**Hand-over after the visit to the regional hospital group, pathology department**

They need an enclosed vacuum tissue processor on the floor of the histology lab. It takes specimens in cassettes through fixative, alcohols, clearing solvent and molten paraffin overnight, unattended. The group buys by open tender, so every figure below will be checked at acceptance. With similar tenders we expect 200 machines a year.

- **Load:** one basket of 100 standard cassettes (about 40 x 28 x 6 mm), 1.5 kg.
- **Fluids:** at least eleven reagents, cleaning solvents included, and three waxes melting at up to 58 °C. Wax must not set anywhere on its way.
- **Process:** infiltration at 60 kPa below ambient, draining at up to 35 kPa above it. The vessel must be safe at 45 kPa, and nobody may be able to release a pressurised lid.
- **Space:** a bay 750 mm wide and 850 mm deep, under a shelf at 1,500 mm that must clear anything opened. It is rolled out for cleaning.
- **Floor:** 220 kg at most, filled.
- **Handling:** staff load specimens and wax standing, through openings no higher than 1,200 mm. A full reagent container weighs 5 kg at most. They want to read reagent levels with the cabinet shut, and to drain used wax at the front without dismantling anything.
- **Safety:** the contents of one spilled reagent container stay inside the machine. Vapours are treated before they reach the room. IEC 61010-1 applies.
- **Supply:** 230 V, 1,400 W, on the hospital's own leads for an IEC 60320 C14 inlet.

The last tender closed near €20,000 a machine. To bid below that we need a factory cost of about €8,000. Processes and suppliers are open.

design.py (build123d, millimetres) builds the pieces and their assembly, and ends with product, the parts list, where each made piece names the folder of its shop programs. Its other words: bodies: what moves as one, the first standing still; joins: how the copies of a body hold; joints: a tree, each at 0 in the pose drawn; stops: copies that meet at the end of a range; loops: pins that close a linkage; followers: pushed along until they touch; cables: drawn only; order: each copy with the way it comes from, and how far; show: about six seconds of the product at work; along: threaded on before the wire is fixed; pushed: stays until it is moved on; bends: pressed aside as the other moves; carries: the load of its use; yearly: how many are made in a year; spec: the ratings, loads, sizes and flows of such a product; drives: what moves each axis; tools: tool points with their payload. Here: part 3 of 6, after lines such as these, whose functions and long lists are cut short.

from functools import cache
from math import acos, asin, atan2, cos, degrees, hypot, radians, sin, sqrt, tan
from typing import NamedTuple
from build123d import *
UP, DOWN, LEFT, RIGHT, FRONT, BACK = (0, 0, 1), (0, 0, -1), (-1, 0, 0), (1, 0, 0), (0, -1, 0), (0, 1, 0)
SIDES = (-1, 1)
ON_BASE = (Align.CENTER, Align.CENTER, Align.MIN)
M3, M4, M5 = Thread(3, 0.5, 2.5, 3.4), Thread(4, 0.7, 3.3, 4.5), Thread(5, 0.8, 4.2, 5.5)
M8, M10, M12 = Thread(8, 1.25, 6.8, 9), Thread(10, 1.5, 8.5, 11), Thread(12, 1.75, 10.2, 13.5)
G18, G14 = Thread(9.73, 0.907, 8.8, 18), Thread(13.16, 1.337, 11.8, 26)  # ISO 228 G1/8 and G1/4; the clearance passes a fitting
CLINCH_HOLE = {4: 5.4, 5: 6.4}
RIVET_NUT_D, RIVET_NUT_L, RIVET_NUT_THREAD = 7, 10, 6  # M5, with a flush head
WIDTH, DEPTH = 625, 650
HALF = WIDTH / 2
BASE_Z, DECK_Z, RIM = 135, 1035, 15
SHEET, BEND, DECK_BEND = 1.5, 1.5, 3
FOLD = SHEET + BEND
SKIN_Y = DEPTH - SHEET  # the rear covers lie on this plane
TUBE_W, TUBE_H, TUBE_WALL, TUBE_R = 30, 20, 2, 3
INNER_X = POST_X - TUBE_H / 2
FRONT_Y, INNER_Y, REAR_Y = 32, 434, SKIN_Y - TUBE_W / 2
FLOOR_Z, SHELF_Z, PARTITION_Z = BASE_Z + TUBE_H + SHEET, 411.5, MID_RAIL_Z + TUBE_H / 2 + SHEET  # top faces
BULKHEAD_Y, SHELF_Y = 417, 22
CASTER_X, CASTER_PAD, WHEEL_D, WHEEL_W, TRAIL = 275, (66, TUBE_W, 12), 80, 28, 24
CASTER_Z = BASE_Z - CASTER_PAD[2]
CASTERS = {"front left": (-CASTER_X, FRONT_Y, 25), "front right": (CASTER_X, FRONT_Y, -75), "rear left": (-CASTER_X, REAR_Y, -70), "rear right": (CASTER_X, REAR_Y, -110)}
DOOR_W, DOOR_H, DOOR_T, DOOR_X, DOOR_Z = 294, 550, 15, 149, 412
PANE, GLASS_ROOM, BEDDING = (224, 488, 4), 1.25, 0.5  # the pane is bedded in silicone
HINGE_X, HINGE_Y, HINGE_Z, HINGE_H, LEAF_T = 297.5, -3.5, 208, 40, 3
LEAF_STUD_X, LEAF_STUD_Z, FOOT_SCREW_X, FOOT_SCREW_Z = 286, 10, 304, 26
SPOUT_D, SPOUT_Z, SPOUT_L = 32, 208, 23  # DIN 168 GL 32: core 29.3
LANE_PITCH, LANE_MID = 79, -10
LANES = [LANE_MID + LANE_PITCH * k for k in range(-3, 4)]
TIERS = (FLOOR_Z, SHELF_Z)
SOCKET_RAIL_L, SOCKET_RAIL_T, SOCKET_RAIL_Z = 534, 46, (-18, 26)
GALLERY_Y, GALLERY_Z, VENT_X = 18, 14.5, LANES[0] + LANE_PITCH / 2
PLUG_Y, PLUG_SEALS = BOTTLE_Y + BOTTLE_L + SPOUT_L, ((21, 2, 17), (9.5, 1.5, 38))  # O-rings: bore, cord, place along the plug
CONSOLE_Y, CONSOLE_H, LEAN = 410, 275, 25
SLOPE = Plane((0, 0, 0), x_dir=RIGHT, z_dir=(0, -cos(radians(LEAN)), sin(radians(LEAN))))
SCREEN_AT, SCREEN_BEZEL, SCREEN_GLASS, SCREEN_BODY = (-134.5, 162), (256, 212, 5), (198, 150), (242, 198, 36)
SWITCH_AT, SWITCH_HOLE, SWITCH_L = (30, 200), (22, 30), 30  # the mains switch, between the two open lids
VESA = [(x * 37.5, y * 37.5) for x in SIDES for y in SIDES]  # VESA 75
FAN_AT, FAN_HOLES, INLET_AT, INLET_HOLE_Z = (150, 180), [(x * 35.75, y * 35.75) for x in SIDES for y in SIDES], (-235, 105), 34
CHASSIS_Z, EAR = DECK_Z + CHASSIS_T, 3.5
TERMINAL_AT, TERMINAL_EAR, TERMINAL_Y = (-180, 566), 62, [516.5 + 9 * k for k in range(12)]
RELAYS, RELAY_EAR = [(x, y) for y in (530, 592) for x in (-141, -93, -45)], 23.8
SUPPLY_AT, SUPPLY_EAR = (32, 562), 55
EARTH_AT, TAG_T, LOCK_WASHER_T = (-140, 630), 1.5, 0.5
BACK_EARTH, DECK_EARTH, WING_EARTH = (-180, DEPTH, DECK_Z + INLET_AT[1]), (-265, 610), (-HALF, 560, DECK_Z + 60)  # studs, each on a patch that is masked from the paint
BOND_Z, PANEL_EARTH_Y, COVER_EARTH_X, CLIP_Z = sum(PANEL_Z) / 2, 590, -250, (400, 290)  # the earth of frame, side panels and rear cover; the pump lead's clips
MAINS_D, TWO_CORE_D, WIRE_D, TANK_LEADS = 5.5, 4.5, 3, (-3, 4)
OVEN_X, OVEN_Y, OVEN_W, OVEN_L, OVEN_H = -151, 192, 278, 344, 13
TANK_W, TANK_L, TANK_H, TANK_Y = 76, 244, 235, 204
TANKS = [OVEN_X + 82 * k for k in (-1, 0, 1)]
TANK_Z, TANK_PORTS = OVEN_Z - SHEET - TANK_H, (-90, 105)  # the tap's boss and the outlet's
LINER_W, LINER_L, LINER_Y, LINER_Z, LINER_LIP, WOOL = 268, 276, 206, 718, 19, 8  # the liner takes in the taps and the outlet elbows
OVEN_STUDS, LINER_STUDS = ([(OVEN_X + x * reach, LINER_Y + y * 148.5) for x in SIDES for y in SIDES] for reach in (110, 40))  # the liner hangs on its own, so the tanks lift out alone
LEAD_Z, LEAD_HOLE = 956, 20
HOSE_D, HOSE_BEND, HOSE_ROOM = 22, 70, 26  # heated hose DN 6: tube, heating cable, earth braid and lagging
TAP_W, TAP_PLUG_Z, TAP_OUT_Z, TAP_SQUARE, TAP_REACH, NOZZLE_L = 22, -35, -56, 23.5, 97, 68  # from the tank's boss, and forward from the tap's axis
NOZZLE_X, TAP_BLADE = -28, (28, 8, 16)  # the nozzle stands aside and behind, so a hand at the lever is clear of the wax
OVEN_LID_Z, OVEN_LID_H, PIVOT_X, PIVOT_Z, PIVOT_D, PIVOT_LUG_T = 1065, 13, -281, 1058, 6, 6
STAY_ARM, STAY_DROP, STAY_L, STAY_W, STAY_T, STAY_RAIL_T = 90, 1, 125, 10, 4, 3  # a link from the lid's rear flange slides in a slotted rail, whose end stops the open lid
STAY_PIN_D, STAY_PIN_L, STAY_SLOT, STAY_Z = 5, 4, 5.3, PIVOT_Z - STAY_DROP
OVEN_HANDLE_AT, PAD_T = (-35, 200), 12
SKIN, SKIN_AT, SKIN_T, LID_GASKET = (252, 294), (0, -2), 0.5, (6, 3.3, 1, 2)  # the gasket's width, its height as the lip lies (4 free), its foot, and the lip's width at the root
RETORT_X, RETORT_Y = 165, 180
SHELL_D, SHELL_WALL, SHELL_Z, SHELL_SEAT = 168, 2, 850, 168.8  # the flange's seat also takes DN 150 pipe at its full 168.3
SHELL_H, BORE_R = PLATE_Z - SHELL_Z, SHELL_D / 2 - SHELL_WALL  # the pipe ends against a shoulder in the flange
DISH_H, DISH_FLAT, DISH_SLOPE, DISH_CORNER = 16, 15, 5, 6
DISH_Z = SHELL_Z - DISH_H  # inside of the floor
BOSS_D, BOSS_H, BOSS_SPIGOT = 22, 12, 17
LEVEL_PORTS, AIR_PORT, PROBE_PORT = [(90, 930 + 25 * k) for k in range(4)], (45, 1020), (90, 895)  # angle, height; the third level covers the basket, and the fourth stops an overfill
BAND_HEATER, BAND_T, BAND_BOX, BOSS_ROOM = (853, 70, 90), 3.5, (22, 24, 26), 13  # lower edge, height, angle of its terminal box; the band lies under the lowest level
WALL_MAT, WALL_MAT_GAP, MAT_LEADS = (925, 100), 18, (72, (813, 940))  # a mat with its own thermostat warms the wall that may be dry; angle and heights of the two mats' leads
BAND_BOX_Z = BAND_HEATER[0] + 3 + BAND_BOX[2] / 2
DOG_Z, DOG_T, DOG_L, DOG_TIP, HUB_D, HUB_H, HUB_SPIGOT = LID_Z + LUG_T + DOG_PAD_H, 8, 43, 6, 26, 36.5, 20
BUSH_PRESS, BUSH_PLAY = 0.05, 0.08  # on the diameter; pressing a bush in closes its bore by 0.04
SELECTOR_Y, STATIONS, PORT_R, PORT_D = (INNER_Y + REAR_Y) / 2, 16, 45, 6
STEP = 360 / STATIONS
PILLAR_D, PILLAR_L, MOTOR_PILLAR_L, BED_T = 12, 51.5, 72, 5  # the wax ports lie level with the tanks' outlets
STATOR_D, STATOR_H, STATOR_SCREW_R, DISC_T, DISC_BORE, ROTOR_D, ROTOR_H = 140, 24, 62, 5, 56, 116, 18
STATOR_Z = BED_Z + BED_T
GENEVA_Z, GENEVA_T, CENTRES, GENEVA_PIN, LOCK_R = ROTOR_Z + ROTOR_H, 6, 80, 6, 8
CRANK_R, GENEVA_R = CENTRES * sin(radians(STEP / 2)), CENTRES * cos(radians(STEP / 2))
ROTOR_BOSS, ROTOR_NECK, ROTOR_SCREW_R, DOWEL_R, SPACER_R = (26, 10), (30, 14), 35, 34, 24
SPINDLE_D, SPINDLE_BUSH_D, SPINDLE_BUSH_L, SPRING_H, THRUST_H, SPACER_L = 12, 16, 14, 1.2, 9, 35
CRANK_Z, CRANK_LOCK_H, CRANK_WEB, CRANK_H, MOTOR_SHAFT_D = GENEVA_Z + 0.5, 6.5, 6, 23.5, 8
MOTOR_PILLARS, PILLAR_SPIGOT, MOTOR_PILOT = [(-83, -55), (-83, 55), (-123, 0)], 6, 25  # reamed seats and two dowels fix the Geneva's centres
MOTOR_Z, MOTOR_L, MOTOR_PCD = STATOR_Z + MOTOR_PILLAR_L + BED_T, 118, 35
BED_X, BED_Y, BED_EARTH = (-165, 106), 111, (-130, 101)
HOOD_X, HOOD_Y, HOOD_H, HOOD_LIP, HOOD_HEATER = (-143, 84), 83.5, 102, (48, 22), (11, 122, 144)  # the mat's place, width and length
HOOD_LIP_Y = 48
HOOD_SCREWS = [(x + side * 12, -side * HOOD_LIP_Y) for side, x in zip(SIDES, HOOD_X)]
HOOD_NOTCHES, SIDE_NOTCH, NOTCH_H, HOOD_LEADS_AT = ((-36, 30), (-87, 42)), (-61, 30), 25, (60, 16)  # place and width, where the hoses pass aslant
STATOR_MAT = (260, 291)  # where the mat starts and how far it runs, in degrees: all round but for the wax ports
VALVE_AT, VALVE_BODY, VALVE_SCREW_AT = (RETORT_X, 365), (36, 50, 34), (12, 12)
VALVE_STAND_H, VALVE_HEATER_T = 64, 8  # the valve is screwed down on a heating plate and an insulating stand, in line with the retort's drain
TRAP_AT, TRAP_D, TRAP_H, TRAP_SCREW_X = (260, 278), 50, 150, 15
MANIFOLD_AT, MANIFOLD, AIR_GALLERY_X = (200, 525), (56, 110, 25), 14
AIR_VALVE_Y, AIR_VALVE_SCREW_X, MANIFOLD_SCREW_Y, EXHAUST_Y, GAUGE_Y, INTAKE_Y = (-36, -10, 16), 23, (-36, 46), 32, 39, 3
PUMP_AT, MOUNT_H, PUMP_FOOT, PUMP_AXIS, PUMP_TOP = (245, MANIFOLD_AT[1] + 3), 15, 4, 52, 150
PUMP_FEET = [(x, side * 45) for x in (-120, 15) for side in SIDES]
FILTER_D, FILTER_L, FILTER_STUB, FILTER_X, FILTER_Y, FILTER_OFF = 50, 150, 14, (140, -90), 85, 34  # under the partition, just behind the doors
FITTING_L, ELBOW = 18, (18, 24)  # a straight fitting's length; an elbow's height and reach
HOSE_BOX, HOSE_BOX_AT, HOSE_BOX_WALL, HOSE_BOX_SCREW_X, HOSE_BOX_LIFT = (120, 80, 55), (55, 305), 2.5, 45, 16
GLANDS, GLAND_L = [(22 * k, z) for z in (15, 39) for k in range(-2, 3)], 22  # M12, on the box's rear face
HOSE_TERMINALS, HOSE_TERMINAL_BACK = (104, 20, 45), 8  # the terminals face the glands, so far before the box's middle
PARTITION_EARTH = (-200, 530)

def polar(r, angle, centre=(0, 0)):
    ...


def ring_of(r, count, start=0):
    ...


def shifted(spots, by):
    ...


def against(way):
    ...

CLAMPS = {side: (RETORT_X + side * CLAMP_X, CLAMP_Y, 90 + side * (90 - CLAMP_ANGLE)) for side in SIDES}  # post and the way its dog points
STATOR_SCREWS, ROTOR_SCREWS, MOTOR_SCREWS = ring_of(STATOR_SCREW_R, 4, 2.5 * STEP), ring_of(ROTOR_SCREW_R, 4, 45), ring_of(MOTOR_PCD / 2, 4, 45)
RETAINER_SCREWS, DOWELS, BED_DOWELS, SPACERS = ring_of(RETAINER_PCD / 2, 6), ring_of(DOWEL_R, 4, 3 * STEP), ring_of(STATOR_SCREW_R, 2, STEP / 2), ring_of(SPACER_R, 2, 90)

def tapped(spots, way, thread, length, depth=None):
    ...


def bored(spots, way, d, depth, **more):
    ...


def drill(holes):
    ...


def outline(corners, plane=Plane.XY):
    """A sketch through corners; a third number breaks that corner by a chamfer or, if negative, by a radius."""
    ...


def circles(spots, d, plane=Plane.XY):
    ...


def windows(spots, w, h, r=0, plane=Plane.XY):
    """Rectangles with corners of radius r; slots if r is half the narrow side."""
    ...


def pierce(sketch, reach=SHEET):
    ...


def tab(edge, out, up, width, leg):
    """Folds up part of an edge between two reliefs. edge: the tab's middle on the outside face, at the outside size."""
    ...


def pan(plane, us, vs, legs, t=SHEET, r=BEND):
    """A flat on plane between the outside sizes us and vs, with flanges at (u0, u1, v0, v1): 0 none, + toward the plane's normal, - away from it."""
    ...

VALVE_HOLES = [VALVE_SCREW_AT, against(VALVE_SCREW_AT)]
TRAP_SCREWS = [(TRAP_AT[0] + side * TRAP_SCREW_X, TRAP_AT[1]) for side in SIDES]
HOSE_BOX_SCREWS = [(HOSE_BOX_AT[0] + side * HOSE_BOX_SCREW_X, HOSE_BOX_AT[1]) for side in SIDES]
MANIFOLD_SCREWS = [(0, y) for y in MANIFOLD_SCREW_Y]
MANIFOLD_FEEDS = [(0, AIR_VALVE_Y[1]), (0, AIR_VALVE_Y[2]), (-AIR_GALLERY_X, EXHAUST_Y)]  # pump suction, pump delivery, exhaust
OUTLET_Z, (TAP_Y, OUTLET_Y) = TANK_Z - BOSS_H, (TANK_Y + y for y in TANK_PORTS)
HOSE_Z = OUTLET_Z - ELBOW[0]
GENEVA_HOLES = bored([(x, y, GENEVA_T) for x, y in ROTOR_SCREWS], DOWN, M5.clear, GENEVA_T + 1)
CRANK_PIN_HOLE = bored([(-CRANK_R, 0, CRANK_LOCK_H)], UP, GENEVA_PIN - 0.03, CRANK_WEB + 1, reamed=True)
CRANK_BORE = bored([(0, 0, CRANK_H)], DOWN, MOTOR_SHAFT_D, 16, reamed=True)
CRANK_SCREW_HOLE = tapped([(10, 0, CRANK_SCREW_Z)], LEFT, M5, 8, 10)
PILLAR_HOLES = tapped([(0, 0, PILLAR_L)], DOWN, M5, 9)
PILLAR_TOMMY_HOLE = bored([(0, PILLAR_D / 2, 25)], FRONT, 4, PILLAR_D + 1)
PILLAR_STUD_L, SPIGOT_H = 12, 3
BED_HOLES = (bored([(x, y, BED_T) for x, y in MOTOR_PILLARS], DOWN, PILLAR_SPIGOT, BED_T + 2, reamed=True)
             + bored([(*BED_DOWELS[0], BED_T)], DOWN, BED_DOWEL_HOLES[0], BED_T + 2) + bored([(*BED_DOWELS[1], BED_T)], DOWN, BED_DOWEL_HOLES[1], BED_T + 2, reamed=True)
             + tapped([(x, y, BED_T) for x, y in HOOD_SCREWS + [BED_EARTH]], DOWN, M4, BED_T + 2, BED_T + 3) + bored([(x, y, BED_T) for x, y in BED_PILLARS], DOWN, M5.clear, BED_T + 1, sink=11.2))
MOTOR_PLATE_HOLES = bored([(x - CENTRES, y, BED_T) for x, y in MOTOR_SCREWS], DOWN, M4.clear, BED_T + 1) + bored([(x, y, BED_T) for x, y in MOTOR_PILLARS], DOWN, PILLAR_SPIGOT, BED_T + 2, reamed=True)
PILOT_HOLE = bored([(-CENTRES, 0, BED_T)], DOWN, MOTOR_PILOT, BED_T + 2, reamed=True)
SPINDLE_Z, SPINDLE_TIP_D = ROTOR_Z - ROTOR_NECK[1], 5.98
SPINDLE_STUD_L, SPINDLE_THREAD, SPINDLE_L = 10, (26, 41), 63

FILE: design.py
def make_spindle():
    """About the shoulder that bears on the rotor."""
    journal, r, end = (SPINDLE_D - BUSH_PLAY) / 2, M10.d / 2 - 0.01, SPINDLE_THREAD[1]
    with BuildPart() as spindle:
        revolve(outline([(0, -SPINDLE_L), (SPINDLE_TIP_D / 2, -SPINDLE_L, 0.3), (SPINDLE_TIP_D / 2, -end), (r, -end, 1), (r, -SPINDLE_BUSH_L), (journal, -SPINDLE_BUSH_L, 0.5), (journal, 0),
                         (3, 0), (3, 2), (M8.d / 2, 2), (M8.d / 2, SPINDLE_STUD_L, 0.9), (0, SPINDLE_STUD_L)], Plane.XZ), Axis.Z)
    return spindle.part


def make_spindle_bush():
    r = (SPINDLE_BUSH_D + BUSH_PRESS) / 2
    with BuildPart() as bush:
        revolve(outline([(SPINDLE_D / 2, 0, 0.3), (r, 0), (r, SPINDLE_BUSH_L, 0.5), (SPINDLE_D / 2, SPINDLE_BUSH_L, 0.3)], Plane.XZ), Axis.Z)
    return bush.part


GENEVA_SLOT, GENEVA_LOCK = GENEVA_PIN + 0.4, LOCK_R + 0.3
GENEVA_RIM, SLOT_REACH, CRANK_RELIEF = hypot(GENEVA_R, GENEVA_SLOT / 2), CRANK_R + 0.5, CENTRES - 1


def make_geneva_wheel():
    with BuildPart() as wheel:
        with BuildSketch():
            Circle(GENEVA_RIM)
            with PolarLocations(CENTRES, STATIONS, STEP / 2):
                SlotCenterToCenter(2 * SLOT_REACH, GENEVA_SLOT, mode=Mode.SUBTRACT)
            with PolarLocations(CENTRES, STATIONS):
                Circle(GENEVA_LOCK, mode=Mode.SUBTRACT)
            Circle(ROTOR_BOSS[0] / 2, mode=Mode.SUBTRACT)
        extrude(amount=GENEVA_T)
        drill(GENEVA_HOLES)
    return wheel.part


def make_geneva_crank():
    """The pin stands toward -x, where the locking disc is cut away for the wheel."""
    web = CRANK_LOCK_H + CRANK_WEB
    with BuildPart() as crank:
        revolve(outline([(0, 0), (LOCK_R, 0, 0.5), (LOCK_R, CRANK_LOCK_H), (22, CRANK_LOCK_H), (22, web, 0.5), (10, web), (10, CRANK_H, 0.5), (0, CRANK_H)], Plane.XZ), Axis.Z)
        extrude(circles([(-CENTRES, 0)], 2 * CRANK_RELIEF), amount=CRANK_LOCK_H, mode=Mode.SUBTRACT)
        drill(CRANK_BORE + CRANK_PIN_HOLE + CRANK_SCREW_HOLE)
    return crank.part


def make_selector_bed():
    with BuildPart() as bed:
        extrude(windows([(sum(BED_X) / 2, 0)], BED_X[1] - BED_X[0], 2 * BED_Y, 6), amount=BED_T)
        pierce(circles([(0, 0)], 2 * PORT_R + 18), BED_T)
        pierce(circles(STATOR_SCREWS, M5.clear), BED_T)
        drill(BED_HOLES)
    return bed.part


def make_motor_plate():
    """About the selector's axis, where a fork keeps the swivel from turning."""
    with BuildPart() as plate:
        extrude(outline([(8, -18, -4), (8, -9), (-9, -9, -2), (-9, 9, -2), (8, 9), (8, 18, -4), (-81, 71, -10), (-139, 0, -12), (-81, -71, -10)]), amount=BED_T)
        drill(MOTOR_PLATE_HOLES + PILOT_HOLE)
    return plate.part


def make_pillar():
    with BuildPart() as pillar:
        revolve(outline([(0, -PILLAR_STUD_L), (M5.d / 2, -PILLAR_STUD_L, 0.6), (M5.d / 2, -1.2), (1.9, -1.2), (1.9, 0), (PILLAR_D / 2, 0), (PILLAR_D / 2, PILLAR_L, 0.5), (0, PILLAR_L)], Plane.XZ), Axis.Z)
        drill(PILLAR_HOLES + PILLAR_TOMMY_HOLE)
    return pillar.part


MOTOR_STUD = (SPIGOT_H + 1.2, 13)  # where its thread starts and ends


def make_motor_pillar():
    """A spigot at each end sits in a reamed hole."""
    (start, end), r = MOTOR_STUD, (PILLAR_SPIGOT - 0.03) / 2
    foot = [(0, -end), (M5.d / 2, -end, 0.6), (M5.d / 2, -start), (1.9, -start), (1.9, -SPIGOT_H), (r, -SPIGOT_H, 0.3), (r, 0), (PILLAR_D / 2, 0)]
    with BuildPart() as pillar:
        revolve(outline(foot + [(u, MOTOR_PILLAR_L - v, *more) for u, v, *more in foot[::-1]], Plane.XZ), Axis.Z)
        drill(PILLAR_TOMMY_HOLE)
    return pillar.part


SWIVEL_H = 19
HOOD_W, HOOD_MID, HOOD_OUTLET = HOOD_X[1] - HOOD_X[0], sum(HOOD_X) / 2, GENEVA_Z + ROTOR_BOSS[1] + SWIVEL_H - STATOR_Z


def notch(place, wide, plane=Plane.XY, high=NOTCH_H):
    return windows([(place, 0)], wide, 2 * high, min(wide / 2, high / 2, HOSE_D / 2), plane)


def make_selector_hood():
    """About the selector's axis, on the bed. It drops over the motor and the four heated hoses."""
    front = Plane.XZ.offset(HOOD_Y)
    with BuildPart() as hood:
        pan(Plane.XY.offset(HOOD_H - SHEET), HOOD_X, (-HOOD_Y, HOOD_Y), (-HOOD_H,) * 4)
        for side, x in zip(SIDES, HOOD_X):
            tab((x - side * SHEET, -side * HOOD_LIP_Y, 0), DOWN, (side, 0, 0), *HOOD_LIP)
        pierce(circles(HOOD_SCREWS, M4.clear))
        pierce(circles([(-CENTRES, 0)], 44, Plane.XY.offset(HOOD_H)))
        for size in HOOD_NOTCHES:
            pierce(notch(*size, front))
        pierce(circles([HOOD_LEADS_AT], LEAD_HOLE, front))
        pierce(notch(*SIDE_NOTCH, Plane.YZ.offset(HOOD_X[0])))
        pierce(notch(0, HOSE_ROOM, Plane.YZ.offset(HOOD_X[1]), HOOD_OUTLET + HOSE_ROOM / 2))
    return hood.part


def make_top_lagging():
    with BuildPart() as pad:
        extrude(windows([(HOOD_MID, 0)], HOOD_W + 2 * WOOL, 2 * (HOOD_Y + WOOL)), amount=WOOL)
        pierce(circles([(-CENTRES, 0)], 43), WOOL)
    return pad.part


def make_rear_lagging():
    with BuildPart() as pad:
        extrude(windows([(HOOD_MID, HOOD_H / 2)], HOOD_W + 2 * WOOL, HOOD_H), amount=WOOL)
    return pad.part


def make_front_lagging():
    with BuildPart() as pad:
        add(make_rear_lagging())
        for size in HOOD_NOTCHES:
            pierce(notch(*size), WOOL)
        pierce(notch(HOOD_LEADS_AT[0], LEAD_HOLE + 6, high=HOOD_LEADS_AT[1] + LEAD_HOLE / 2 + 3), WOOL)
    return pad.part


def side_lagging():
    extrude(windows([(0, HOOD_H / 2)], 2 * HOOD_Y, HOOD_H), amount=WOOL)
    pierce(windows([(-HOOD_LIP_Y, 0)], HOOD_LIP[0] + 2, 2 * FOLD), WOOL)


def make_left_lagging():
    with BuildPart() as pad:
        side_lagging()
        pierce(notch(-SIDE_NOTCH[0], SIDE_NOTCH[1]), WOOL)
    return pad.part


def make_right_lagging():
    """Slit, to go round the hose."""
    with BuildPart() as pad:
        side_lagging()
        pierce(circles([(0, HOOD_OUTLET)], HOSE_D), WOOL)
        pierce(windows([(0, 0)], 1, 2 * HOOD_OUTLET), WOOL)
    return pad.part


# ---------------------------------------------------------------- main valve's stand and lagging
VALVE_STAND_HOLES = bored([(x, y, VALVE_STAND_H) for x, y in VALVE_HOLES], DOWN, 7, VALVE_STAND_H + 1)


def make_valve_stand():
    with BuildPart() as stand:
        Box(*VALVE_BODY[:2], VALVE_STAND_H, align=ON_BASE)
        drill(VALVE_STAND_HOLES)
    return stand.part


def make_valve_lagging():
    with BuildPart() as pad:
        extrude(windows([(0, 0)], *VALVE_BODY[1:]), amount=WOOL)
    return pad.part


# ---------------------------------------------------------------- air manifold: the retort's gallery at +x, the exhaust's at -x; the front port leads to the vent valve alone
AIR_W, AIR_L, AIR_H = MANIFOLD
MANIFOLD_TOP_HOLES = (bored([(side * AIR_GALLERY_X, y, AIR_H) for y in AIR_VALVE_Y for side in SIDES] + [(0, y, AIR_H) for y in AIR_VALVE_Y[1:]], DOWN, 4, 13)
                      + tapped([(side * AIR_VALVE_SCREW_X, y, AIR_H) for y in AIR_VALVE_Y for side in SIDES], DOWN, M3, 7.5) + tapped([(AIR_GALLERY_X, GAUGE_Y, AIR_H)], DOWN, G18, 8, 12))
MANIFOLD_FOOT_HOLES = tapped([(x, y, 0) for x, y in MANIFOLD_FEEDS], UP, G18, 8, 12) + tapped([(x, y, 0) for x, y in MANIFOLD_SCREWS], UP, M5, 10)
MANIFOLD_FRONT_HOLES = tapped([(AIR_GALLERY_X, -AIR_L / 2, AIR_H / 2)], BACK, G18, 8, AIR_L / 2 + AIR_VALVE_Y[0] + 2)
MANIFOLD_SIDE_HOLES = tapped([(AIR_W / 2, INTAKE_Y, AIR_H / 2)], LEFT, G18, 8, AIR_W / 2 - AIR_GALLERY_X)
MANIFOLD_REAR_HOLES = tapped([(AIR_GALLERY_X, AIR_L / 2, AIR_H / 2)], FRONT, G18, 8, AIR_L / 2 - AIR_VALVE_Y[1] + 2) + tapped([(-AIR_GALLERY_X, AIR_L / 2, AIR_H / 2)], FRONT, G18, 9, AIR_L / 2 - AIR_VALVE_Y[0] + 2)


def make_air_manifold():
    with BuildPart() as manifold:
        Box(*MANIFOLD, align=ON_BASE)
        drill(MANIFOLD_TOP_HOLES + MANIFOLD_FOOT_HOLES + MANIFOLD_FRONT_HOLES + MANIFOLD_REAR_HOLES + MANIFOLD_SIDE_HOLES)
    return manifold.part


# ---------------------------------------------------------------- standard parts
SCREW_HEADS = {"ISO7380": {3: (5.7, 1.65), 4: (7.6, 2.2), 5: (9.5, 2.75)}, "ISO4762": {3: (5.5, 3), 4: (7, 4), 5: (8.5, 5)}, "ISO10642": {4: (8.96, 2.48), 5: (11.2, 3.1)}, "TAPPING": {4.2: (8, 3.5)}}


def hexagon(flats, plane=Plane.XY):
    with BuildSketch(plane) as sketch:
        RegularPolygon(flats / 2, 6, major_radius=False)
    return sketch.sketch


def rod(d, start, end, plane=Plane.XY, spot=(0, 0), mode=Mode.ADD):
    extrude(circles([spot], d, plane.offset(start)), amount=end - start, mode=mode)


def slab(w, l, start, end, spot=(0, 0), r=0, mode=Mode.ADD):
    extrude(windows([spot], w, l, r, Plane.XY.offset(start)), amount=end - start, mode=mode)

@cache
def make_screw(code):
    kind, size = code.split()
    d, length = map(float, size.lstrip("M").split("x"))
    across, high = SCREW_HEADS[kind][d]
    r, rim, top = d / 2, across / 2, 0 if kind == "ISO10642" else high
    head = {"ISO7380": [(r, 0), (rim, 0), (rim, 0.15 * high), (0.8 * rim, 0.68 * high), (0.42 * rim, high)], "ISO10642": [(r, -high), (rim, 0)]}.get(kind, [(r, 0), (rim, 0), (rim, high, 0.4)])
    tip = [(0.4, -length), (r, 0.8 * d - length)] if kind == "TAPPING" else [(r, -length, 0.12 * d)]
    with BuildPart() as screw:
        revolve(outline([(0, -length), *tip, *head, (0, top)], Plane.XZ), Axis.Z)
        extrude(hexagon(0.6 * d, Plane.XY.offset(top)), amount=-0.55 * high, mode=Mode.SUBTRACT)
    return screw.part


def make_shoulder_screw():
    """About the shoulder."""
    top = STAY_PIN_L + 3
    with BuildPart() as screw:
        revolve(outline([(0, -STAY_T), (M4.d / 2, -STAY_T, 0.5), (M4.d / 2, 0), (STAY_PIN_D / 2, 0), (STAY_PIN_D / 2, STAY_PIN_L), (4.5, STAY_PIN_L), (4.5, top, 0.4), (0, top)], Plane.XZ), Axis.Z)
        extrude(hexagon(2.5, Plane.XY.offset(top)), amount=-2, mode=Mode.SUBTRACT)
    return screw.part


def make_set_screw(d, length):
    with BuildPart() as screw:
        revolve(outline([(0, -length), (d / 2, -length, 0.12 * d), (d / 2, 0), (0, 0)], Plane.XZ), Axis.Z)
        extrude(hexagon(d / 2), amount=-0.39 * length, mode=Mode.SUBTRACT)
    return screw.part


@cache
def make_nut(d, flats, high):
    with BuildPart() as nut:
        extrude(hexagon(flats), amount=high)
        revolve(outline([(d / 2, 0), (0.6 * flats, 0, 0.1 * flats), (0.6 * flats, high, 0.1 * flats), (d / 2, high)], Plane.XZ), Axis.Z, mode=Mode.INTERSECT)
    return nut.part


@cache
def make_lock_nut(d):
    flats, steel, high = {4: (7, 3.2, 5), 5: (8, 4.7, 6.2)}[d]
    with BuildPart() as nut:
        add(make_nut(d, flats, steel))
        revolve(outline([(d / 2, steel), (0.47 * flats, steel), (0.4 * flats, high), (d / 2, high)], Plane.XZ), Axis.Z)
    return nut.part


def make_dome_nut():
    with BuildPart() as nut:
        add(make_nut(8, 13, 6.4))
        revolve(outline([(4, 6.4), (6.17, 6.4), (6.17, 16, -6), (0, 16), (0, 9.6), (4, 9.6)], Plane.XZ), Axis.Z)
    return nut.part


def make_ring(bore, d, high):
    with BuildPart() as ring:
        Cylinder(d / 2, high, align=ON_BASE)
        Hole(bore / 2)
    return ring.part


def make_pin(d, length, end=0.5):
    with BuildPart() as pin:
        revolve(outline([(0, 0), (d / 2, 0, end), (d / 2, length, end), (0, length)], Plane.XZ), Axis.Z)
    return pin.part


@cache
def make_clinch_nut(d):
    shank, body = CLINCH_HOLE[d] / 2, {4: 3.95, 5: 4.35}[d]
    with BuildPart() as nut:
        revolve(outline([(d / 2, -0.9), (shank, -0.9), (shank, 0), (body, 0), (body, 2), (d / 2, 2)], Plane.XZ), Axis.Z)
    return nut.part


def make_rivet_nut():
    """About its mouth, as set: it bulges behind the tube's wall."""
    r, plain = RIVET_NUT_D / 2, RIVET_NUT_THREAD - RIVET_NUT_L
    with BuildPart() as nut:
        revolve(outline([(M5.clear / 2, 0), (r, 0), (r, -TUBE_WALL), (r + 1, -TUBE_WALL, 0.25), (r + 1, plain, 0.5), (r, plain), (r, -RIVET_NUT_L, 0.4), (M5.d / 2, -RIVET_NUT_L), (M5.d / 2, plain), (M5.clear / 2, plain)], Plane.XZ), Axis.Z)
    return nut.part


def make_stud(d, length):
    with BuildPart() as stud:
        revolve(outline([(0, 0), (d / 2, 0), (d / 2, length, 0.12 * d), (0, length)], Plane.XZ), Axis.Z)
    return stud.part


def make_e_clip():
    with BuildPart() as clip:
        add(make_ring(6, 12, 0.7))
        pierce(windows([(5, 0)], 10, 4.92))
    return clip.part


def make_o_ring(bore, cord, hollow=0):
    with BuildPart() as ring:
        Torus((bore + cord) / 2, cord / 2)
        if hollow:
            Torus((bore + cord) / 2, hollow / 2, mode=Mode.SUBTRACT)
    return ring.part


def make_grommet(w, l, passes):
    """For a w x l hole in sheet that lies from z = 0 down. It is pierced for each cable, which it seals and grips."""
    with BuildPart() as grommet:
        for more, start, end in ((4, 0, 1.5), (0, -SHEET, 0), (2.4, -SHEET - 1.5, -SHEET)):
            rod(w + more, start, end) if w == l else slab(w + more, l + more, start, end, r=(min(w, l) + more) / 2)
        for x, y, d in passes:
            rod(d, -5, 5, spot=(x, y), mode=Mode.SUBTRACT)
    return grommet.part


def make_gland():
    with BuildPart() as gland:
        revolve(outline([(0, -8), (6, -8), (6, 5.5), (8.4, 5.5), (8.4, 16), (6, GLAND_L), (0, GLAND_L)], Plane.XZ), Axis.Z)
        extrude(hexagon(15), amount=3.5)
        Hole(3.3)
    return gland.part


CLIP_AXIS = 5


def make_cable_clip():
    with BuildPart() as clip:
        slab(20, 20, 0, 1.5, r=2)
        rod(MAINS_D + 3, -4, 4, Plane.YZ, (0, CLIP_AXIS))
        rod(MAINS_D, -10, 10, Plane.YZ, (0, CLIP_AXIS), Mode.SUBTRACT)
    return clip.part


# ---------------------------------------------------------------- bought units; most threaded ones have their thread toward -z
SPIGOT_L = 7  # of every pipe thread


def make_fitting(thread, flats, d, length, bore=6):
    with BuildPart() as fitting:
        rod(thread.d, -SPIGOT_L, 0)
        extrude(hexagon(flats), amount=5)
        rod(d, 5, length)
        if bore:
            Hole(bore / 2)
    return fitting.part


def make_elbow(thread, flats):
    high, reach = ELBOW
    with BuildPart() as elbow:
        add(make_fitting(thread, flats, 13, high + 7, 0))
        rod(12.5, 0, reach, Plane.YZ, (0, high))
        rod(6, -SPIGOT_L, high + 3.5, mode=Mode.SUBTRACT)
        rod(5.8, 0, reach, Plane.YZ, (0, high), Mode.SUBTRACT)
    return elbow.part


def make_swivel_stem():
    return make_fitting(G18, 14, 9, SWIVEL_H - 4)


def make_swivel_elbow():
    with BuildPart() as elbow:
        slab(17.8, 17.8, 5.1, SWIVEL_H + 8, r=3)
        rod(13, 0, ELBOW[1], Plane.YZ, (0, SWIVEL_H))
        rod(9.1, 0, SWIVEL_H + 4, mode=Mode.SUBTRACT)
        rod(6, 0, ELBOW[1], Plane.YZ, (0, SWIVEL_H), Mode.SUBTRACT)
    return elbow.part


SENSOR_L, GAUGE_L, LID_SENSOR_L, LID_SENSOR_GAP = 28, 45, 32, 1


def make_retort_sensor(nose):
    with BuildPart() as sensor:
        add(make_fitting(G14, 17, 12, SENSOR_L, 0))
        revolve(outline([(0, -SPIGOT_L), (nose, -SPIGOT_L), (nose, -BOSS_H - 3, nose - 0.3), (0, -BOSS_H - 3)], Plane.XZ), Axis.Z)
    return sensor.part


def make_caster_top():
    with BuildPart() as top:
        revolve(outline([(0, 16), (M12.d / 2, 16, 1), (M12.d / 2, 0), (31, 0), (31, -4, 1), (26, -4), (26, -10, -2), (6, -10), (6, -14.1), (14, -14.1), (14, -17), (0, -17)], Plane.XZ), Axis.Z)
    return top.part


AXLE_Z = WHEEL_D / 2 - CASTER_Z


def make_caster_fork():
    cheek = [(-27, -10.05), (TRAIL + 13, -10.05), (TRAIL + 11, AXLE_Z - 12, -11), (TRAIL - 9, AXLE_Z - 12, -11), (-27, -19)]
    with BuildPart() as fork:
        rod(60, -14.05, -10.05)
        extrude(outline(cheek, Plane.XZ), amount=20, both=True)
        slab(200, 34, -14.05, -CASTER_Z, mode=Mode.SUBTRACT)
        slab(2.5, 34, -30, -14, (TRAIL + 11, 0))
        rod(12.1, -20, 0, mode=Mode.SUBTRACT)
        rod(10, -20, 20, Plane.XZ, (TRAIL, AXLE_Z))
        pierce(circles([(TRAIL + 6, -28)], 5, Plane.XZ), 20)
        for side in SIDES:
            extrude(hexagon(13, Plane((TRAIL, side * 20, AXLE_Z), z_dir=(0, side, 0))), amount=4)
            rod(8, side * 24, side * 25.5, Plane.XZ, (TRAIL, AXLE_Z))
    return fork.part


def make_caster_wheel():
    r, w = WHEEL_D / 2, WHEEL_W / 2
    half = [(5.05, 16.8), (11, 16.8), (13, w), (r - 13, w), (r - 12.5, w - 2), (r - 11, w - 2), (r - 10.5, w), (r, w, -10)]  # thread guard, seam, tyre
    with BuildPart() as wheel:
        revolve(outline(half + [(u, -v, *more) for u, v, *more in half[::-1]]), Axis.Y)
    return wheel.part


def make_braked_fork():
    """The front casters' fork, with its brake on a pin through the cheeks. Trodden down, the pedal presses its shoe on the tyre."""
    x, z = TRAIL + 6, -28
    with BuildPart() as fork:
        add(make_caster_fork())
        rod(6, -20.5, 20.5, Plane.XZ, (x, z))
        extrude(outline([(x - 2, z), (x - 2, z - 13), (x + 12, z - 16.5), (x + 14, z - 6.5), (x + 48, z - 6.5), (x + 48, z - 3), (x + 2, z - 3), (x + 2, z)], Plane.XZ), amount=12, both=True)
    return fork.part


HINGE_FOOT = FRONT_Y - TUBE_W / 2 - HINGE_Y


def make_hinge_leaf():
    """On the door's face, about the pin; z toward the user."""
    with BuildPart() as leaf:
        slab(21, HINGE_H, HINGE_Y, HINGE_Y + LEAF_T, (-10.5, 0), 1.5)
        rod(7, -HINGE_H / 2, HINGE_H / 2, Plane.XZ)
        rod(7.4, -6.6, 6.6, Plane.XZ, mode=Mode.SUBTRACT)
        slab(4, 13.2, HINGE_Y, 0, (-1, 0), mode=Mode.SUBTRACT)
        rod(3, -7, 7, Plane.XZ)
        for side in SIDES:
            rod(M4.d, HINGE_Y - 7, HINGE_Y, spot=(LEAF_STUD_X - HINGE_X, side * LEAF_STUD_Z))
    return leaf.part


def make_hinge_foot():
    """On the post."""
    with BuildPart() as foot:
        rod(7, -6.5, 6.5, Plane.XZ)
        slab(1.5, 13, -5, -2, (0.25, 0))
        slab(1.5, HINGE_H, -HINGE_FOOT, -4.5, (0.25, 0))
        slab(13, 2 * FOOT_SCREW_Z + 12, -HINGE_FOOT, SHEET - HINGE_FOOT, (6, 0))
        pierce(circles([(FOOT_SCREW_X - HINGE_X, side * FOOT_SCREW_Z) for side in SIDES], M5.clear, Plane.XY.offset(-HINGE_FOOT)))
        rod(3.1, -7, 7, Plane.XZ, mode=Mode.SUBTRACT)
    return foot.part


def make_door_catch():
    with BuildPart() as catch:
        revolve(outline([(0, -10), (M5.d / 2, -10), (M5.d / 2, 0), (6, 0), (6, FRONT_Y - TUBE_W / 2 - SHEET, 1), (0, FRONT_Y - TUBE_W / 2 - SHEET)], Plane.XZ), Axis.Z)
    return catch.part


def make_pane(more):
    with BuildPart() as pane:
        slab(PANE[0] + more, PANE[1], 0, PANE[2], (-more / 2, 0))
    return pane.part


def make_touch_panel():
    w, h, t = SCREEN_BEZEL
    with BuildPart() as panel:
        slab(w, h, 0, t, r=3)
        chamfer(panel.faces().sort_by(Axis.Z)[-1].edges(), 1)
        slab(*SCREEN_BODY[:2], -SCREEN_BODY[2], 0, r=4)
        extrude(windows([(0, 0)], SCREEN_GLASS[0] + 6, SCREEN_GLASS[1] + 6, plane=Plane.XY.offset(t)), amount=-3, taper=45, mode=Mode.SUBTRACT)
        slab(*SCREEN_GLASS, 0.5, 2, mode=Mode.SUBTRACT)
        extrude(circles(VESA, M4.d, Plane.XY.offset(-SCREEN_BODY[2])), amount=8, mode=Mode.SUBTRACT)
    return panel.part


def make_touch_glass():
    with BuildPart() as glass:
        slab(*SCREEN_GLASS, 0.5, 2)
    return glass.part


FAN_T = 25


def make_fan_frame():
    """Blows inward, which keeps solvent vapour out of the console."""
    with BuildPart() as frame:
        slab(80, 80, 0, FAN_T, r=4)
        Hole(38)
        rod(32, 0, 3)
        slab(77, 4, 0, 3)
        slab(4, 77, 0, 3)
        rod(8, 3, 18)
        pierce(circles(FAN_HOLES, M4.clear), FAN_T)
    return frame.part


def make_fan_wheel():
    with BuildPart() as wheel:
        rod(32, 3.1, 24)
        with PolarLocations(25, 7):
            with Locations((0, 0, 14)):
                Box(21, 20, 1.2, rotation=(40, 0, 0))
        rod(8.1, 0, 18.1, mode=Mode.SUBTRACT)
    return wheel.part


INLET_L = 40


def make_mains_inlet():
    """IEC 60320 C14 socket, fuse drawer and rocker switch."""
    with BuildPart() as inlet:
        slab(36, 80, 0, 3, r=6)
        slab(28, 56, -INLET_L, 0, r=2)
        extrude(outline([(-12.2, -25, 4), (12.2, -25, 4), (12.2, -8.5), (-12.2, -8.5)], Plane.XY.offset(3)), amount=-17, mode=Mode.SUBTRACT)
        extrude(windows([(-7, -15), (7, -15), (0, -19)], 2, 4, plane=Plane.XY.offset(-14)), amount=13)
        slab(24, 10, 3, 4, (0, 0), 1)
        slab(20, 14, 3, 7, (0, 17), 2)
        pierce(circles([(0, side * INLET_HOLE_Z) for side in SIDES], M4.clear), 3)
    return inlet.part


def make_mains_switch():
    """Snaps into the console's front."""
    w, h = SWITCH_HOLE
    with BuildPart() as switch:
        slab(w + 3, h + 3, 0, 2, r=2)
        slab(w - 0.2, h - 0.2, -SWITCH_L, 0, r=1)
        slab(w - 6, h - 6, 2, 5, r=1)
    return switch.part


TERMINAL_W, TERMINAL_H, RELAY_H, SUPPLY_W, SUPPLY_H = 22, 16, 23, 99, 30


def make_terminal_strip():
    with BuildPart() as strip:
        slab(TERMINAL_W, 2 * TERMINAL_EAR + 11, 0, EAR, r=2)
        slab(TERMINAL_W, 110, EAR, TERMINAL_H)
        extrude(circles([(side * 5.5, y - TERMINAL_AT[1]) for side in SIDES for y in TERMINAL_Y], 5, Plane.XY.offset(TERMINAL_H)), amount=-2, mode=Mode.SUBTRACT)
        pierce(circles([(0, side * TERMINAL_EAR) for side in SIDES], M4.clear), EAR)
    return strip.part


def make_relay():
    with BuildPart() as relay:
        slab(58, 45, 0, RELAY_H, r=2)
        extrude(windows([(side * 27, 0) for side in SIDES], 17, 12, 3, Plane.XY.offset(EAR)), amount=RELAY_H, mode=Mode.SUBTRACT)
        extrude(circles([(x * 21, y * 14) for x in SIDES for y in SIDES], 7, Plane.XY.offset(RELAY_H)), amount=-2, mode=Mode.SUBTRACT)
        pierce(circles([(side * RELAY_EAR, 0) for side in SIDES], M4.clear), EAR)
    return relay.part


def make_power_supply():
    with BuildPart() as supply:
        slab(SUPPLY_W, 97, 0, SUPPLY_H, r=1)
        slab(20, 2 * SUPPLY_EAR + 12, 0, EAR, r=3)
        extrude(windows([(0, 8 * k) for k in range(-4, 4)], 70, 3, plane=Plane.XY.offset(SUPPLY_H)), amount=-1, mode=Mode.SUBTRACT)
        pierce(circles([(0, side * SUPPLY_EAR) for side in SIDES], M4.clear), EAR)
    return supply.part


PUMP_BOX, PUMP_GLAND = (-90, PUMP_AXIS + 62), (34, PUMP_AXIS + 53)  # terminal box: place along the motor, top; its gland: reach, height


def make_pump_case():
    axis = (0, PUMP_AXIS)
    with BuildPart() as pump:
        slab(165, 110, 0, PUMP_FOOT, (-52, 0), 6)
        slab(70, 72, PUMP_FOOT, 105, r=8)
        slab(76, 76, 105, PUMP_TOP - 18, r=12)
        slab(70, 50, PUMP_FOOT, 20, (-85, 0))
        slab(44, 40, PUMP_AXIS, PUMP_BOX[1], (PUMP_BOX[0], 0), 3)
        extrude(hexagon(14, Plane((PUMP_BOX[0], 0, PUMP_GLAND[1]), x_dir=RIGHT, z_dir=BACK)), amount=PUMP_GLAND[0])
        rod(88, -168, -35, Plane.YZ, axis)
        extrude(circles([(0, y - PUMP_AT[1] + MANIFOLD_AT[1]) for y in AIR_VALVE_Y[1:]], 11, Plane.XY.offset(PUMP_TOP)), amount=-18)
        extrude(circles([(0, y - PUMP_AT[1] + MANIFOLD_AT[1]) for y in AIR_VALVE_Y[1:]], 4, Plane.XY.offset(PUMP_TOP)), amount=-30, mode=Mode.SUBTRACT)
        for d, start, end in ((82, -165, -147), (12.1, -147, -12), (44, -12, 12)):
            rod(d, start, end, Plane.YZ, axis, Mode.SUBTRACT)
        extrude(circles(shifted(ring_of(26, 10), axis), 9, Plane.YZ.offset(-168)), amount=4, mode=Mode.SUBTRACT)
        pierce(circles(PUMP_FEET, M5.clear), PUMP_FOOT)
    return pump.part


def make_pump_crank():
    """Motor shaft with its fan and the diaphragm's eccentric."""
    with BuildPart() as crank:
        rod(12, -162, 0, Plane.YZ)
        rod(26, -11.9, 8, Plane.YZ, (0, 4))
        rod(26, -161, -147.1, Plane.YZ)
        blades = extrude(windows([(0, 0)], 76, 2, plane=Plane.YZ.offset(-161)), amount=12, mode=Mode.PRIVATE)
        for angle in (0, 60, 120):
            add(blades.rotate(Axis.X, angle))
    return crank.part


def make_pump_mount():
    with BuildPart() as mount:
        revolve(outline([(M5.d / 2, 0), (7.5, 0), (7.5, MOUNT_H), (M5.d / 2, MOUNT_H), (M5.d / 2, MOUNT_H + 12), (0, MOUNT_H + 12), (0, 6), (M5.d / 2, 6)], Plane.XZ), Axis.Z)
    return mount.part


VALVE_COIL_H, AIR_VALVE_BASE, AIR_VALVE_H = 44, 14, 50


def make_main_valve():
    w, l, h = VALVE_BODY
    with BuildPart() as valve:
        slab(w, l, 0, h, r=2)
        for side in SIDES:
            rod(G14.d, side * l / 2, side * (l / 2 - 10), Plane.XZ, (0, h / 2), Mode.SUBTRACT)
        rod(6, -l / 2, l / 2, Plane.XZ, (0, h / 2), Mode.SUBTRACT)
        extrude(circles(VALVE_HOLES, M5.d), amount=8, mode=Mode.SUBTRACT)
    return valve.part


def make_valve_coil():
    with BuildPart() as coil:
        rod(20, 0, 4)
        slab(34, 40, 4, VALVE_COIL_H - 4, r=8)
        rod(14, VALVE_COIL_H - 4, VALVE_COIL_H)
    return coil.part


def make_air_valve(ports=(-1, 0, 1)):
    with BuildPart() as valve:
        slab(AIR_W, 22, 0, AIR_VALVE_BASE, r=1)
        slab(32, 22, AIR_VALVE_BASE, AIR_VALVE_H - 4, r=6)
        rod(12, AIR_VALVE_H - 4, AIR_VALVE_H)
        pierce(circles([(k * AIR_GALLERY_X, 0) for k in ports], 4), 8)
        pierce(circles([(side * AIR_VALVE_SCREW_X, 0) for side in SIDES], M3.clear), AIR_VALVE_BASE)
    return valve.part


TRAP_PORT, TRAP_OUT_Z, TRAP_DRAIN_Z = 14, TRAP_H - 15, 13.5


def make_vapour_trap():
    with BuildPart() as trap:
        revolve(outline([(0, 0), (TRAP_D / 2, 0, 2), (TRAP_D / 2, TRAP_H, 2), (6, TRAP_H), (6, TRAP_H + TRAP_PORT), (4, TRAP_H + TRAP_PORT), (4, TRAP_H - 6), (TRAP_D / 2 - 3, TRAP_H - 6), (TRAP_D / 2 - 3, 12), (0, 12)], Plane.XZ), Axis.Z)
        for z in (TRAP_OUT_Z, TRAP_DRAIN_Z):
            rod(12, 2 - TRAP_D / 2, -TRAP_D / 2 - TRAP_PORT, Plane.XZ, (0, z))
            rod(4, 0, -TRAP_D, Plane.XZ, (0, z), Mode.SUBTRACT)
        rod(8, TRAP_H, TRAP_H + 6, spot=(0, 16))
        extrude(circles(shifted(TRAP_SCREWS, against(TRAP_AT)), M5.d), amount=8, mode=Mode.SUBTRACT)
    return trap.part


def make_carbon_filter():
    with BuildPart() as cartridge:
        revolve(outline([(3, -FILTER_L / 2 - FILTER_STUB), (6, -FILTER_L / 2 - FILTER_STUB), (6, -FILTER_L / 2), (FILTER_D / 2, -FILTER_L / 2, -4), (FILTER_D / 2, FILTER_L / 2, -4), (3, FILTER_L / 2)], Plane.XZ), Axis.Z)
    return cartridge.part


CLIP_T = 0.8


def make_filter_clip():
    """Spring strip with flared lips; its jaws stand a little closer than the cartridge."""
    r = FILTER_D / 2 - 0.2
    jaw, lip = polar(r, 30, (0, FILTER_OFF))
    with BuildPart() as clip:
        for wall, mode in ((CLIP_T, Mode.ADD), (0, Mode.SUBTRACT)):
            rod(2 * (r + wall), -8, 8, Plane.YZ, (0, FILTER_OFF), mode)
            slab(16, 22 + 2 * wall, CLIP_T - wall, 16, mode=mode)
            mouth = [(jaw + wall, lip), (jaw + wall + 8, lip + 14)]
            extrude(outline(mouth + [(-u, v) for u, v in mouth[::-1]], Plane.YZ), amount=8, both=True, mode=mode)
        slab(16, 2 * FILTER_D, lip + 7, 2 * FILTER_OFF, mode=Mode.SUBTRACT)
        rod(M4.clear, 0, CLIP_T, mode=Mode.SUBTRACT)
    return clip.part


def make_gearmotor():
    with BuildPart() as motor:
        revolve(outline([(4.05, -2), (MOTOR_PILOT / 2 - 0.015, -2), (MOTOR_PILOT / 2 - 0.015, 0), (21, 0), (21, 50), (20, 50), (20, 52), (21, 52), (21, MOTOR_L, 2), (0, MOTOR_L), (0, 20.1), (8.1, 20.1), (8.1, 12.9), (4.05, 12.9)], Plane.XZ), Axis.Z)
        extrude(circles(MOTOR_SCREWS, M4.d), amount=8, mode=Mode.SUBTRACT)
    return motor.part


SHAFT_FLAT = 3.5


def make_motor_shaft():
    with BuildPart() as shaft:
        rod(MOTOR_SHAFT_D - 0.02, -21, 13)
        rod(16, 13, 20)
        slab(2, 10, -21, -6, (SHAFT_FLAT + 1, 0), mode=Mode.SUBTRACT)
    return shaft.part


ENCODER_D, ENCODER_H, ENCODER_EAR, HUB_SCREW_Z = 38, 22, 2, 4


def make_encoder():
    with BuildPart() as encoder:
        rod(ENCODER_D, -ENCODER_H, 0)
        slab(12, 2 * SPACER_R + 9, -ENCODER_EAR, 0, r=6)
        rod(12.1, -16.1, 0, mode=Mode.SUBTRACT)
        pierce(circles(SPACERS, M3.clear), ENCODER_EAR)
    return encoder.part


def make_encoder_hub():
    with BuildPart() as hub:
        revolve(outline([(3, -16), (6, -16), (6, 0.1), (7.5, 0.1), (7.5, 8), (3, 8)], Plane.XZ), Axis.Z)
        rod(M3.d, 0, 8, Plane.YZ, (0, HUB_SCREW_Z), Mode.SUBTRACT)
    return hub.part


def make_encoder_spacer():
    with BuildPart() as spacer:
        extrude(hexagon(5.5), amount=SPACER_L)
        rod(M3.d, -6, 0)
        rod(M3.d, SPACER_L - 8, SPACER_L, mode=Mode.SUBTRACT)
    return spacer.part


def make_disc_spring():
    """DIN 2093 20 x 10.2 x 1.1, free height 1.55; as fitted it presses with 1550 N."""
    with BuildPart() as spring:
        revolve(outline([(5.1, SPRING_H - 1.1), (9.6, 0), (10, 0), (10, 1.1), (5.5, SPRING_H), (5.1, SPRING_H)], Plane.XZ), Axis.Z)
    return spring.part


def make_thrust_race():
    """Shaft washer of a 51100, with the ring of balls."""
    with BuildPart() as race:
        revolve(outline([(5, 0), (12, 0), (12, 2.75), (10.5, 2.75), (10.5, THRUST_H - 2.8, -1.5), (6.5, THRUST_H - 2.8, -1.5), (6.5, 2.75), (5, 2.75)], Plane.XZ), Axis.Z)
    return race.part


TAP_SOCKET, STREET_H = SPIGOT_L + 0.6, -NOZZLE_X - TAP_W / 2


def make_wax_tap():
    """An angle cock that hangs from its thread; its outlet looks to the left."""
    face, neck = TAP_W / 2, TAP_PLUG_Z + 12
    with BuildPart() as tap:
        rod(G14.d, 0, SPIGOT_L)
        extrude(hexagon(17), amount=-8)
        rod(16, neck, -8)
        slab(TAP_W, TAP_W, TAP_OUT_Z - 9, neck)
        extrude(windows([(-9, TAP_PLUG_Z - 6), (6, TAP_PLUG_Z + 9)], 4, 4, plane=Plane.XZ.offset(face)), amount=4)  # the plug's stops
        rod(6, TAP_OUT_Z - 4, SPIGOT_L, mode=Mode.SUBTRACT)
        rod(5.8, 0, -face, Plane.YZ, (0, TAP_OUT_Z), Mode.SUBTRACT)
        rod(G14.d, TAP_SOCKET - face, -face, Plane.YZ, (0, TAP_OUT_Z), Mode.SUBTRACT)
        rod(12.1, -face, face, Plane.XZ, (0, TAP_PLUG_Z), Mode.SUBTRACT)
    return tap.part


def make_street_elbow():
    """Its socket looks along x."""
    with BuildPart() as elbow:
        rod(G14.d, -SPIGOT_L, 0)
        slab(TAP_W, 18, 0, STREET_H + 9, r=2)
        rod(6, -SPIGOT_L, STREET_H + 3.5, mode=Mode.SUBTRACT)
        rod(5.8, 0, TAP_W / 2, Plane.YZ, (0, STREET_H), Mode.SUBTRACT)
        rod(G14.d, TAP_W / 2 - TAP_SOCKET, TAP_W / 2, Plane.YZ, (0, STREET_H), Mode.SUBTRACT)
    return elbow.part


TAP_COLLAR = 15.5


def make_tap_plug():
    face = TAP_W / 2 + 0.05
    with BuildPart() as plug:
        rod(12, -face, face, Plane.XZ)
        rod(15, -face - 2, -face, Plane.XZ)
        rod(15, face, TAP_COLLAR, Plane.XZ)
        extrude(windows([(-5.5, 0)], 11, 8, plane=Plane.XZ.offset(TAP_COLLAR)), amount=-4)
        extrude(windows([(0, 0)], 6, 6, plane=Plane.XZ.offset(TAP_COLLAR)), amount=TAP_SQUARE - TAP_COLLAR)
        rod(M4.d, TAP_COLLAR, TAP_SQUARE, Plane.XZ, mode=Mode.SUBTRACT)
        rod(6, -7, 7, Plane.YZ, mode=Mode.SUBTRACT)
    return plug.part


def make_tap_lever():
    """Reaches through the lagging to the port; it sits on the plug's square. Shut it points to the right, open it points down."""
    reach, thick, deep = TAP_BLADE
    with BuildPart() as lever:
        rod(11, TAP_COLLAR, TAP_REACH, Plane.XZ)
        extrude(windows([(reach / 2, 0)], reach, thick, 2, Plane.XZ.offset(TAP_REACH)), amount=-deep)
        extrude(windows([(0, 0)], 6.1, 6.1, plane=Plane.XZ.offset(TAP_COLLAR)), amount=TAP_SQUARE - TAP_COLLAR + 0.5, mode=Mode.SUBTRACT)
        rod(M4.clear, TAP_COLLAR, TAP_REACH, Plane.XZ, mode=Mode.SUBTRACT)
    return lever.part


def make_tap_nozzle():
    """Barbed for a hose of 10 mm bore."""
    barbs = [corner for k in (3, 2, 1) for corner in ((4.8, NOZZLE_L - 6 * k), (5.6, NOZZLE_L - 6 * k))]
    with BuildPart() as nozzle:
        revolve(outline([(0, -SPIGOT_L), (G14.d / 2, -SPIGOT_L), (G14.d / 2, 0), (6.5, 0), (6.5, 38), (4.8, 38), *barbs, (4.8, NOZZLE_L), (0, NOZZLE_L)], Plane.XZ), Axis.Z)
        extrude(hexagon(14, Plane.XY.offset(37)), amount=7)
        Hole(3)
    return nozzle.part


HEATER_T, HEATER_BOX = 1.5, 3.5


def make_tank_heater():
    """Laid on the tank's front, floor and rear: the three faces that a hand and a roller reach."""
    with BuildPart() as pad:
        slab(TANK_W - 10, TANK_L + 2 * HEATER_T, -HEATER_T, 160)
        slab(TANK_W, TANK_L, 0, TANK_H, mode=Mode.SUBTRACT)
        pierce(circles([(0, y) for y in TANK_PORTS], 2 * BOSS_ROOM), HEATER_T)
        slab(20, HEATER_BOX, LEAD_Z - TANK_Z - 7, LEAD_Z - TANK_Z + 7, (0, TANK_L / 2 + HEATER_T + HEATER_BOX / 2))
    return pad.part


def make_mat(w, l):
    with BuildPart() as pad:
        slab(w, l, 0, HEATER_T, r=5)
    return pad.part


def under_dish(r):
    """The height of the retort floor's underside, from its inside."""
    slope = radians(DISH_SLOPE)
    return (r - DISH_FLAT) * tan(slope) - SHELL_WALL / cos(slope)


def make_floor_heater():
    edges = [(r, under_dish(r)) for r in (DISH_FLAT + 1, BORE_R - DISH_CORNER - 1)]
    with BuildPart() as pad:
        revolve(outline(edges + shifted(edges[::-1], (0, -HEATER_T)), Plane.XZ), Axis.Z)
    return pad.part


BAND_BOX_R = SHELL_D / 2 + BAND_BOX[0]


def boss_slot(angle, z, top):
    extrude(windows([(0, top)], 2 * BOSS_ROOM, 2 * (top - z + BOSS_ROOM), BOSS_ROOM, Plane.YZ.rotated((0, 0, angle))), amount=SHELL_D, mode=Mode.SUBTRACT)


def make_band_heater():
    """Slotted from the top for the probe's boss."""
    low, high, angle = BAND_HEATER
    with BuildPart() as band:
        rod(SHELL_D + 2 * BAND_T, 0, high)
        slab(*BAND_BOX[:2], BAND_BOX_Z - low - BAND_BOX[2] / 2, BAND_BOX_Z - low + BAND_BOX[2] / 2, (BAND_BOX_R - BAND_BOX[0] / 2, 0), 2)
        Hole(SHELL_D / 2)
        boss_slot(PROBE_PORT[0] - angle, PROBE_PORT[1] - low, high)
    return band.part


def make_wall_heater():
    """Its ends leave room for the level sensors' bosses."""
    low, high = WALL_MAT
    with BuildPart() as pad:
        revolve(windows([((SHELL_D + HEATER_T) / 2, high / 2)], HEATER_T, high, plane=Plane.XZ.rotated((0, 0, LEVEL_PORTS[0][0] + WALL_MAT_GAP / 2))), Axis.Z, 360 - WALL_MAT_GAP)
        boss_slot(AIR_PORT[0], AIR_PORT[1] - low, high)
    return pad.part


def make_selector_heater():
    with BuildPart() as pad:
        revolve(windows([(STATOR_D / 2 + 1, STATOR_H / 2)], 2, STATOR_H - 6, plane=Plane.XZ), Axis.Z, STATOR_MAT[1])
    return pad.part


def make_hose_heating_box():
    (w, l, h), wall, feet = HOSE_BOX, HOSE_BOX_WALL, shifted(HOSE_BOX_SCREWS, against(HOSE_BOX_AT))
    with BuildPart() as box:
        slab(w, l, 0, h, r=4)
        slab(w - 2 * wall, l - 2 * wall, wall, h - wall, r=4 - wall, mode=Mode.SUBTRACT)
        extrude(circles(feet, 12), amount=11)
        slab(*HOSE_TERMINALS[:2], wall, HOSE_TERMINALS[2], (0, -HOSE_TERMINALS[1] / 2 - HOSE_TERMINAL_BACK))
        extrude(circles(feet, M5.d), amount=8, mode=Mode.SUBTRACT)
        pierce(circles(GLANDS, 12, Plane.XZ.offset(-l / 2)), wall)
    return box.part


def make_valve_heater():
    with BuildPart() as plate:
        slab(*VALVE_BODY[:2], 0, VALVE_HEATER_T, r=2)
        pierce(circles(VALVE_HOLES, M5.clear), VALVE_HEATER_T)
    return plate.part


# ---------------------------------------------------------------- where things stand
def at(point, way=UP, x=None):
    """At point, with the piece's z along way."""
    return Plane(point, x_dir=x, z_dir=way).location


def spread(piece, places):
    return [place * piece for place in places]


def lifted(spots, z):
    return [(x, y, z) for x, y in spots]


def upright(spots, y):
    return [(x, y, z) for x, z in spots]


def on_retort(z):
    return Pos(RETORT_X, RETORT_Y, z)


def on_selector(z, x=0, y=0):
    return Pos(x, SELECTOR_Y + y, z)


def wall_port(angle, z, r):
    return (*polar(r, angle, (RETORT_X, RETORT_Y)), z)


def outward(angle):
    return (*polar(1, angle), 0)


def on_doors(spots, y):
    return [(side * (DOOR_X + u), y, DOOR_Z + side * v) for side in SIDES for u, v in spots]


DOORS = [at((side * DOOR_X, 0, DOOR_Z), FRONT, (side, 0, 0)) for side in SIDES]
HINGES = [door * Pos(HINGE_X - DOOR_X, side * HINGE_Z, -HINGE_Y) for door in DOORS for side in SIDES]
STANDS = [(x, tier) for tier in TIERS for x in LANES]
CASTER_PLACES = [Pos(x, y, CASTER_Z) * Rot(Z=angle) for x, y, angle in CASTERS.values()]
CLAMP_PLACES = [Pos(x, y, DOG_Z) * Rot(Z=angle) for x, y, angle in CLAMPS.values()]
SCREEN, SWITCH = (Plane(Vector(0, CONSOLE_Y, DECK_Z) + SLOPE.from_local_coords(spot), x_dir=RIGHT, z_dir=SLOPE.z_dir) for spot in (SCREEN_AT, SWITCH_AT))
SELECTOR, RETORT = (0, SELECTOR_Y), (RETORT_X, RETORT_Y)
REAR_FACE, BOSS_R = BULKHEAD_Y + SHEET, SHELL_D / 2 + BOSS_H
PUMP_Z, ROTOR_TOP, DRAIN_Z = FLOOR_Z + MOUNT_H, GENEVA_Z + ROTOR_BOSS[1], DISH_Z - SHELL_WALL - BOSS_H
VALVE_FOOT = PARTITION_Z + VALVE_STAND_H + VALVE_HEATER_T
VALVE_Z, AIR_Z, FILTER_Z, HOSE_BOX_Z = VALVE_FOOT + VALVE_BODY[2] / 2, PARTITION_Z + AIR_H / 2, PARTITION_Z - SHEET - FILTER_OFF, PARTITION_Z + HOSE_BOX_LIFT
SKIN_Z, GALLERY_END = OVEN_LID_Z - SHEET - PAD_T - SKIN_T, (LANE_MID + SOCKET_RAIL_L / 2, BULKHEAD_Y - SOCKET_RAIL_T + GALLERY_Y, SHELF_Z + SPOUT_Z + GALLERY_Z)
TRAP_INLET, INTAKE = (MANIFOLD_AT[0] + AIR_GALLERY_X, MANIFOLD_AT[1] - AIR_L / 2, AIR_Z), (MANIFOLD_AT[0] + AIR_W / 2, MANIFOLD_AT[1] + INTAKE_Y, AIR_Z)
RELIEF, RELIEF_RETURN = ((MANIFOLD_AT[0] + side * AIR_GALLERY_X, MANIFOLD_AT[1] + AIR_L / 2, AIR_Z) for side in (1, -1))
RELIEF_L, TAPS = 26, [Pos(x, TAP_Y, OUTLET_Z) for x in TANKS]
HOOD_LEADS = (HOOD_LEADS_AT[0], SELECTOR_Y - HOOD_Y, STATOR_Z + HOOD_LEADS_AT[1])
FAN = at((FAN_AT[0], SKIN_Y, DECK_Z + FAN_AT[1]), FRONT, RIGHT)

EARTH_STUDS = [at(BACK_EARTH, FRONT), Pos(*DECK_EARTH, DECK_Z - SHEET), at(WING_EARTH, RIGHT), Pos(*PARTITION_EARTH, PARTITION_Z - SHEET),
               *[at((side * HALF, PANEL_EARTH_Y, BOND_Z), (-side, 0, 0)) for side in SIDES], at((COVER_EARTH_X, DEPTH, BOND_Z), FRONT)]
OVEN_EARTH = (*OVEN_STUDS[1], DECK_Z - 2 * SHEET - 3.2)  # under an oven stud's own nut
BED_EARTH_AT = (BED_EARTH[0], SELECTOR_Y + BED_EARTH[1])
EARTH_SEATS = [Pos(*EARTH_AT, CHASSIS_Z), *[stud * Pos(Z=SHEET) for stud in EARTH_STUDS], at(OVEN_EARTH, DOWN), Pos(*BED_EARTH_AT, STATOR_Z),
               *[at((side * INNER_X, REAR_Y, BOND_Z), (-side, 0, 0)) for side in SIDES]]
PLUGS = [at((x, PLUG_Y, tier + SPOUT_Z), BACK, RIGHT) for x, tier in STANDS]
RAIL_Y, RAIL_TOP, LINER_REAR = BULKHEAD_Y - SOCKET_RAIL_T, SPOUT_Z + SOCKET_RAIL_Z[1], LINER_Y + LINER_L / 2
HATCHES = [at((OVEN_X, LINER_REAR, HOSE_Z), BACK, way) for way in (RIGHT, LEFT)]
GLAND_SEATS = [(HOSE_BOX_AT[0] + x, HOSE_BOX_AT[1] + HOSE_BOX[1] / 2, HOSE_BOX_Z + z) for x, z in GLANDS]
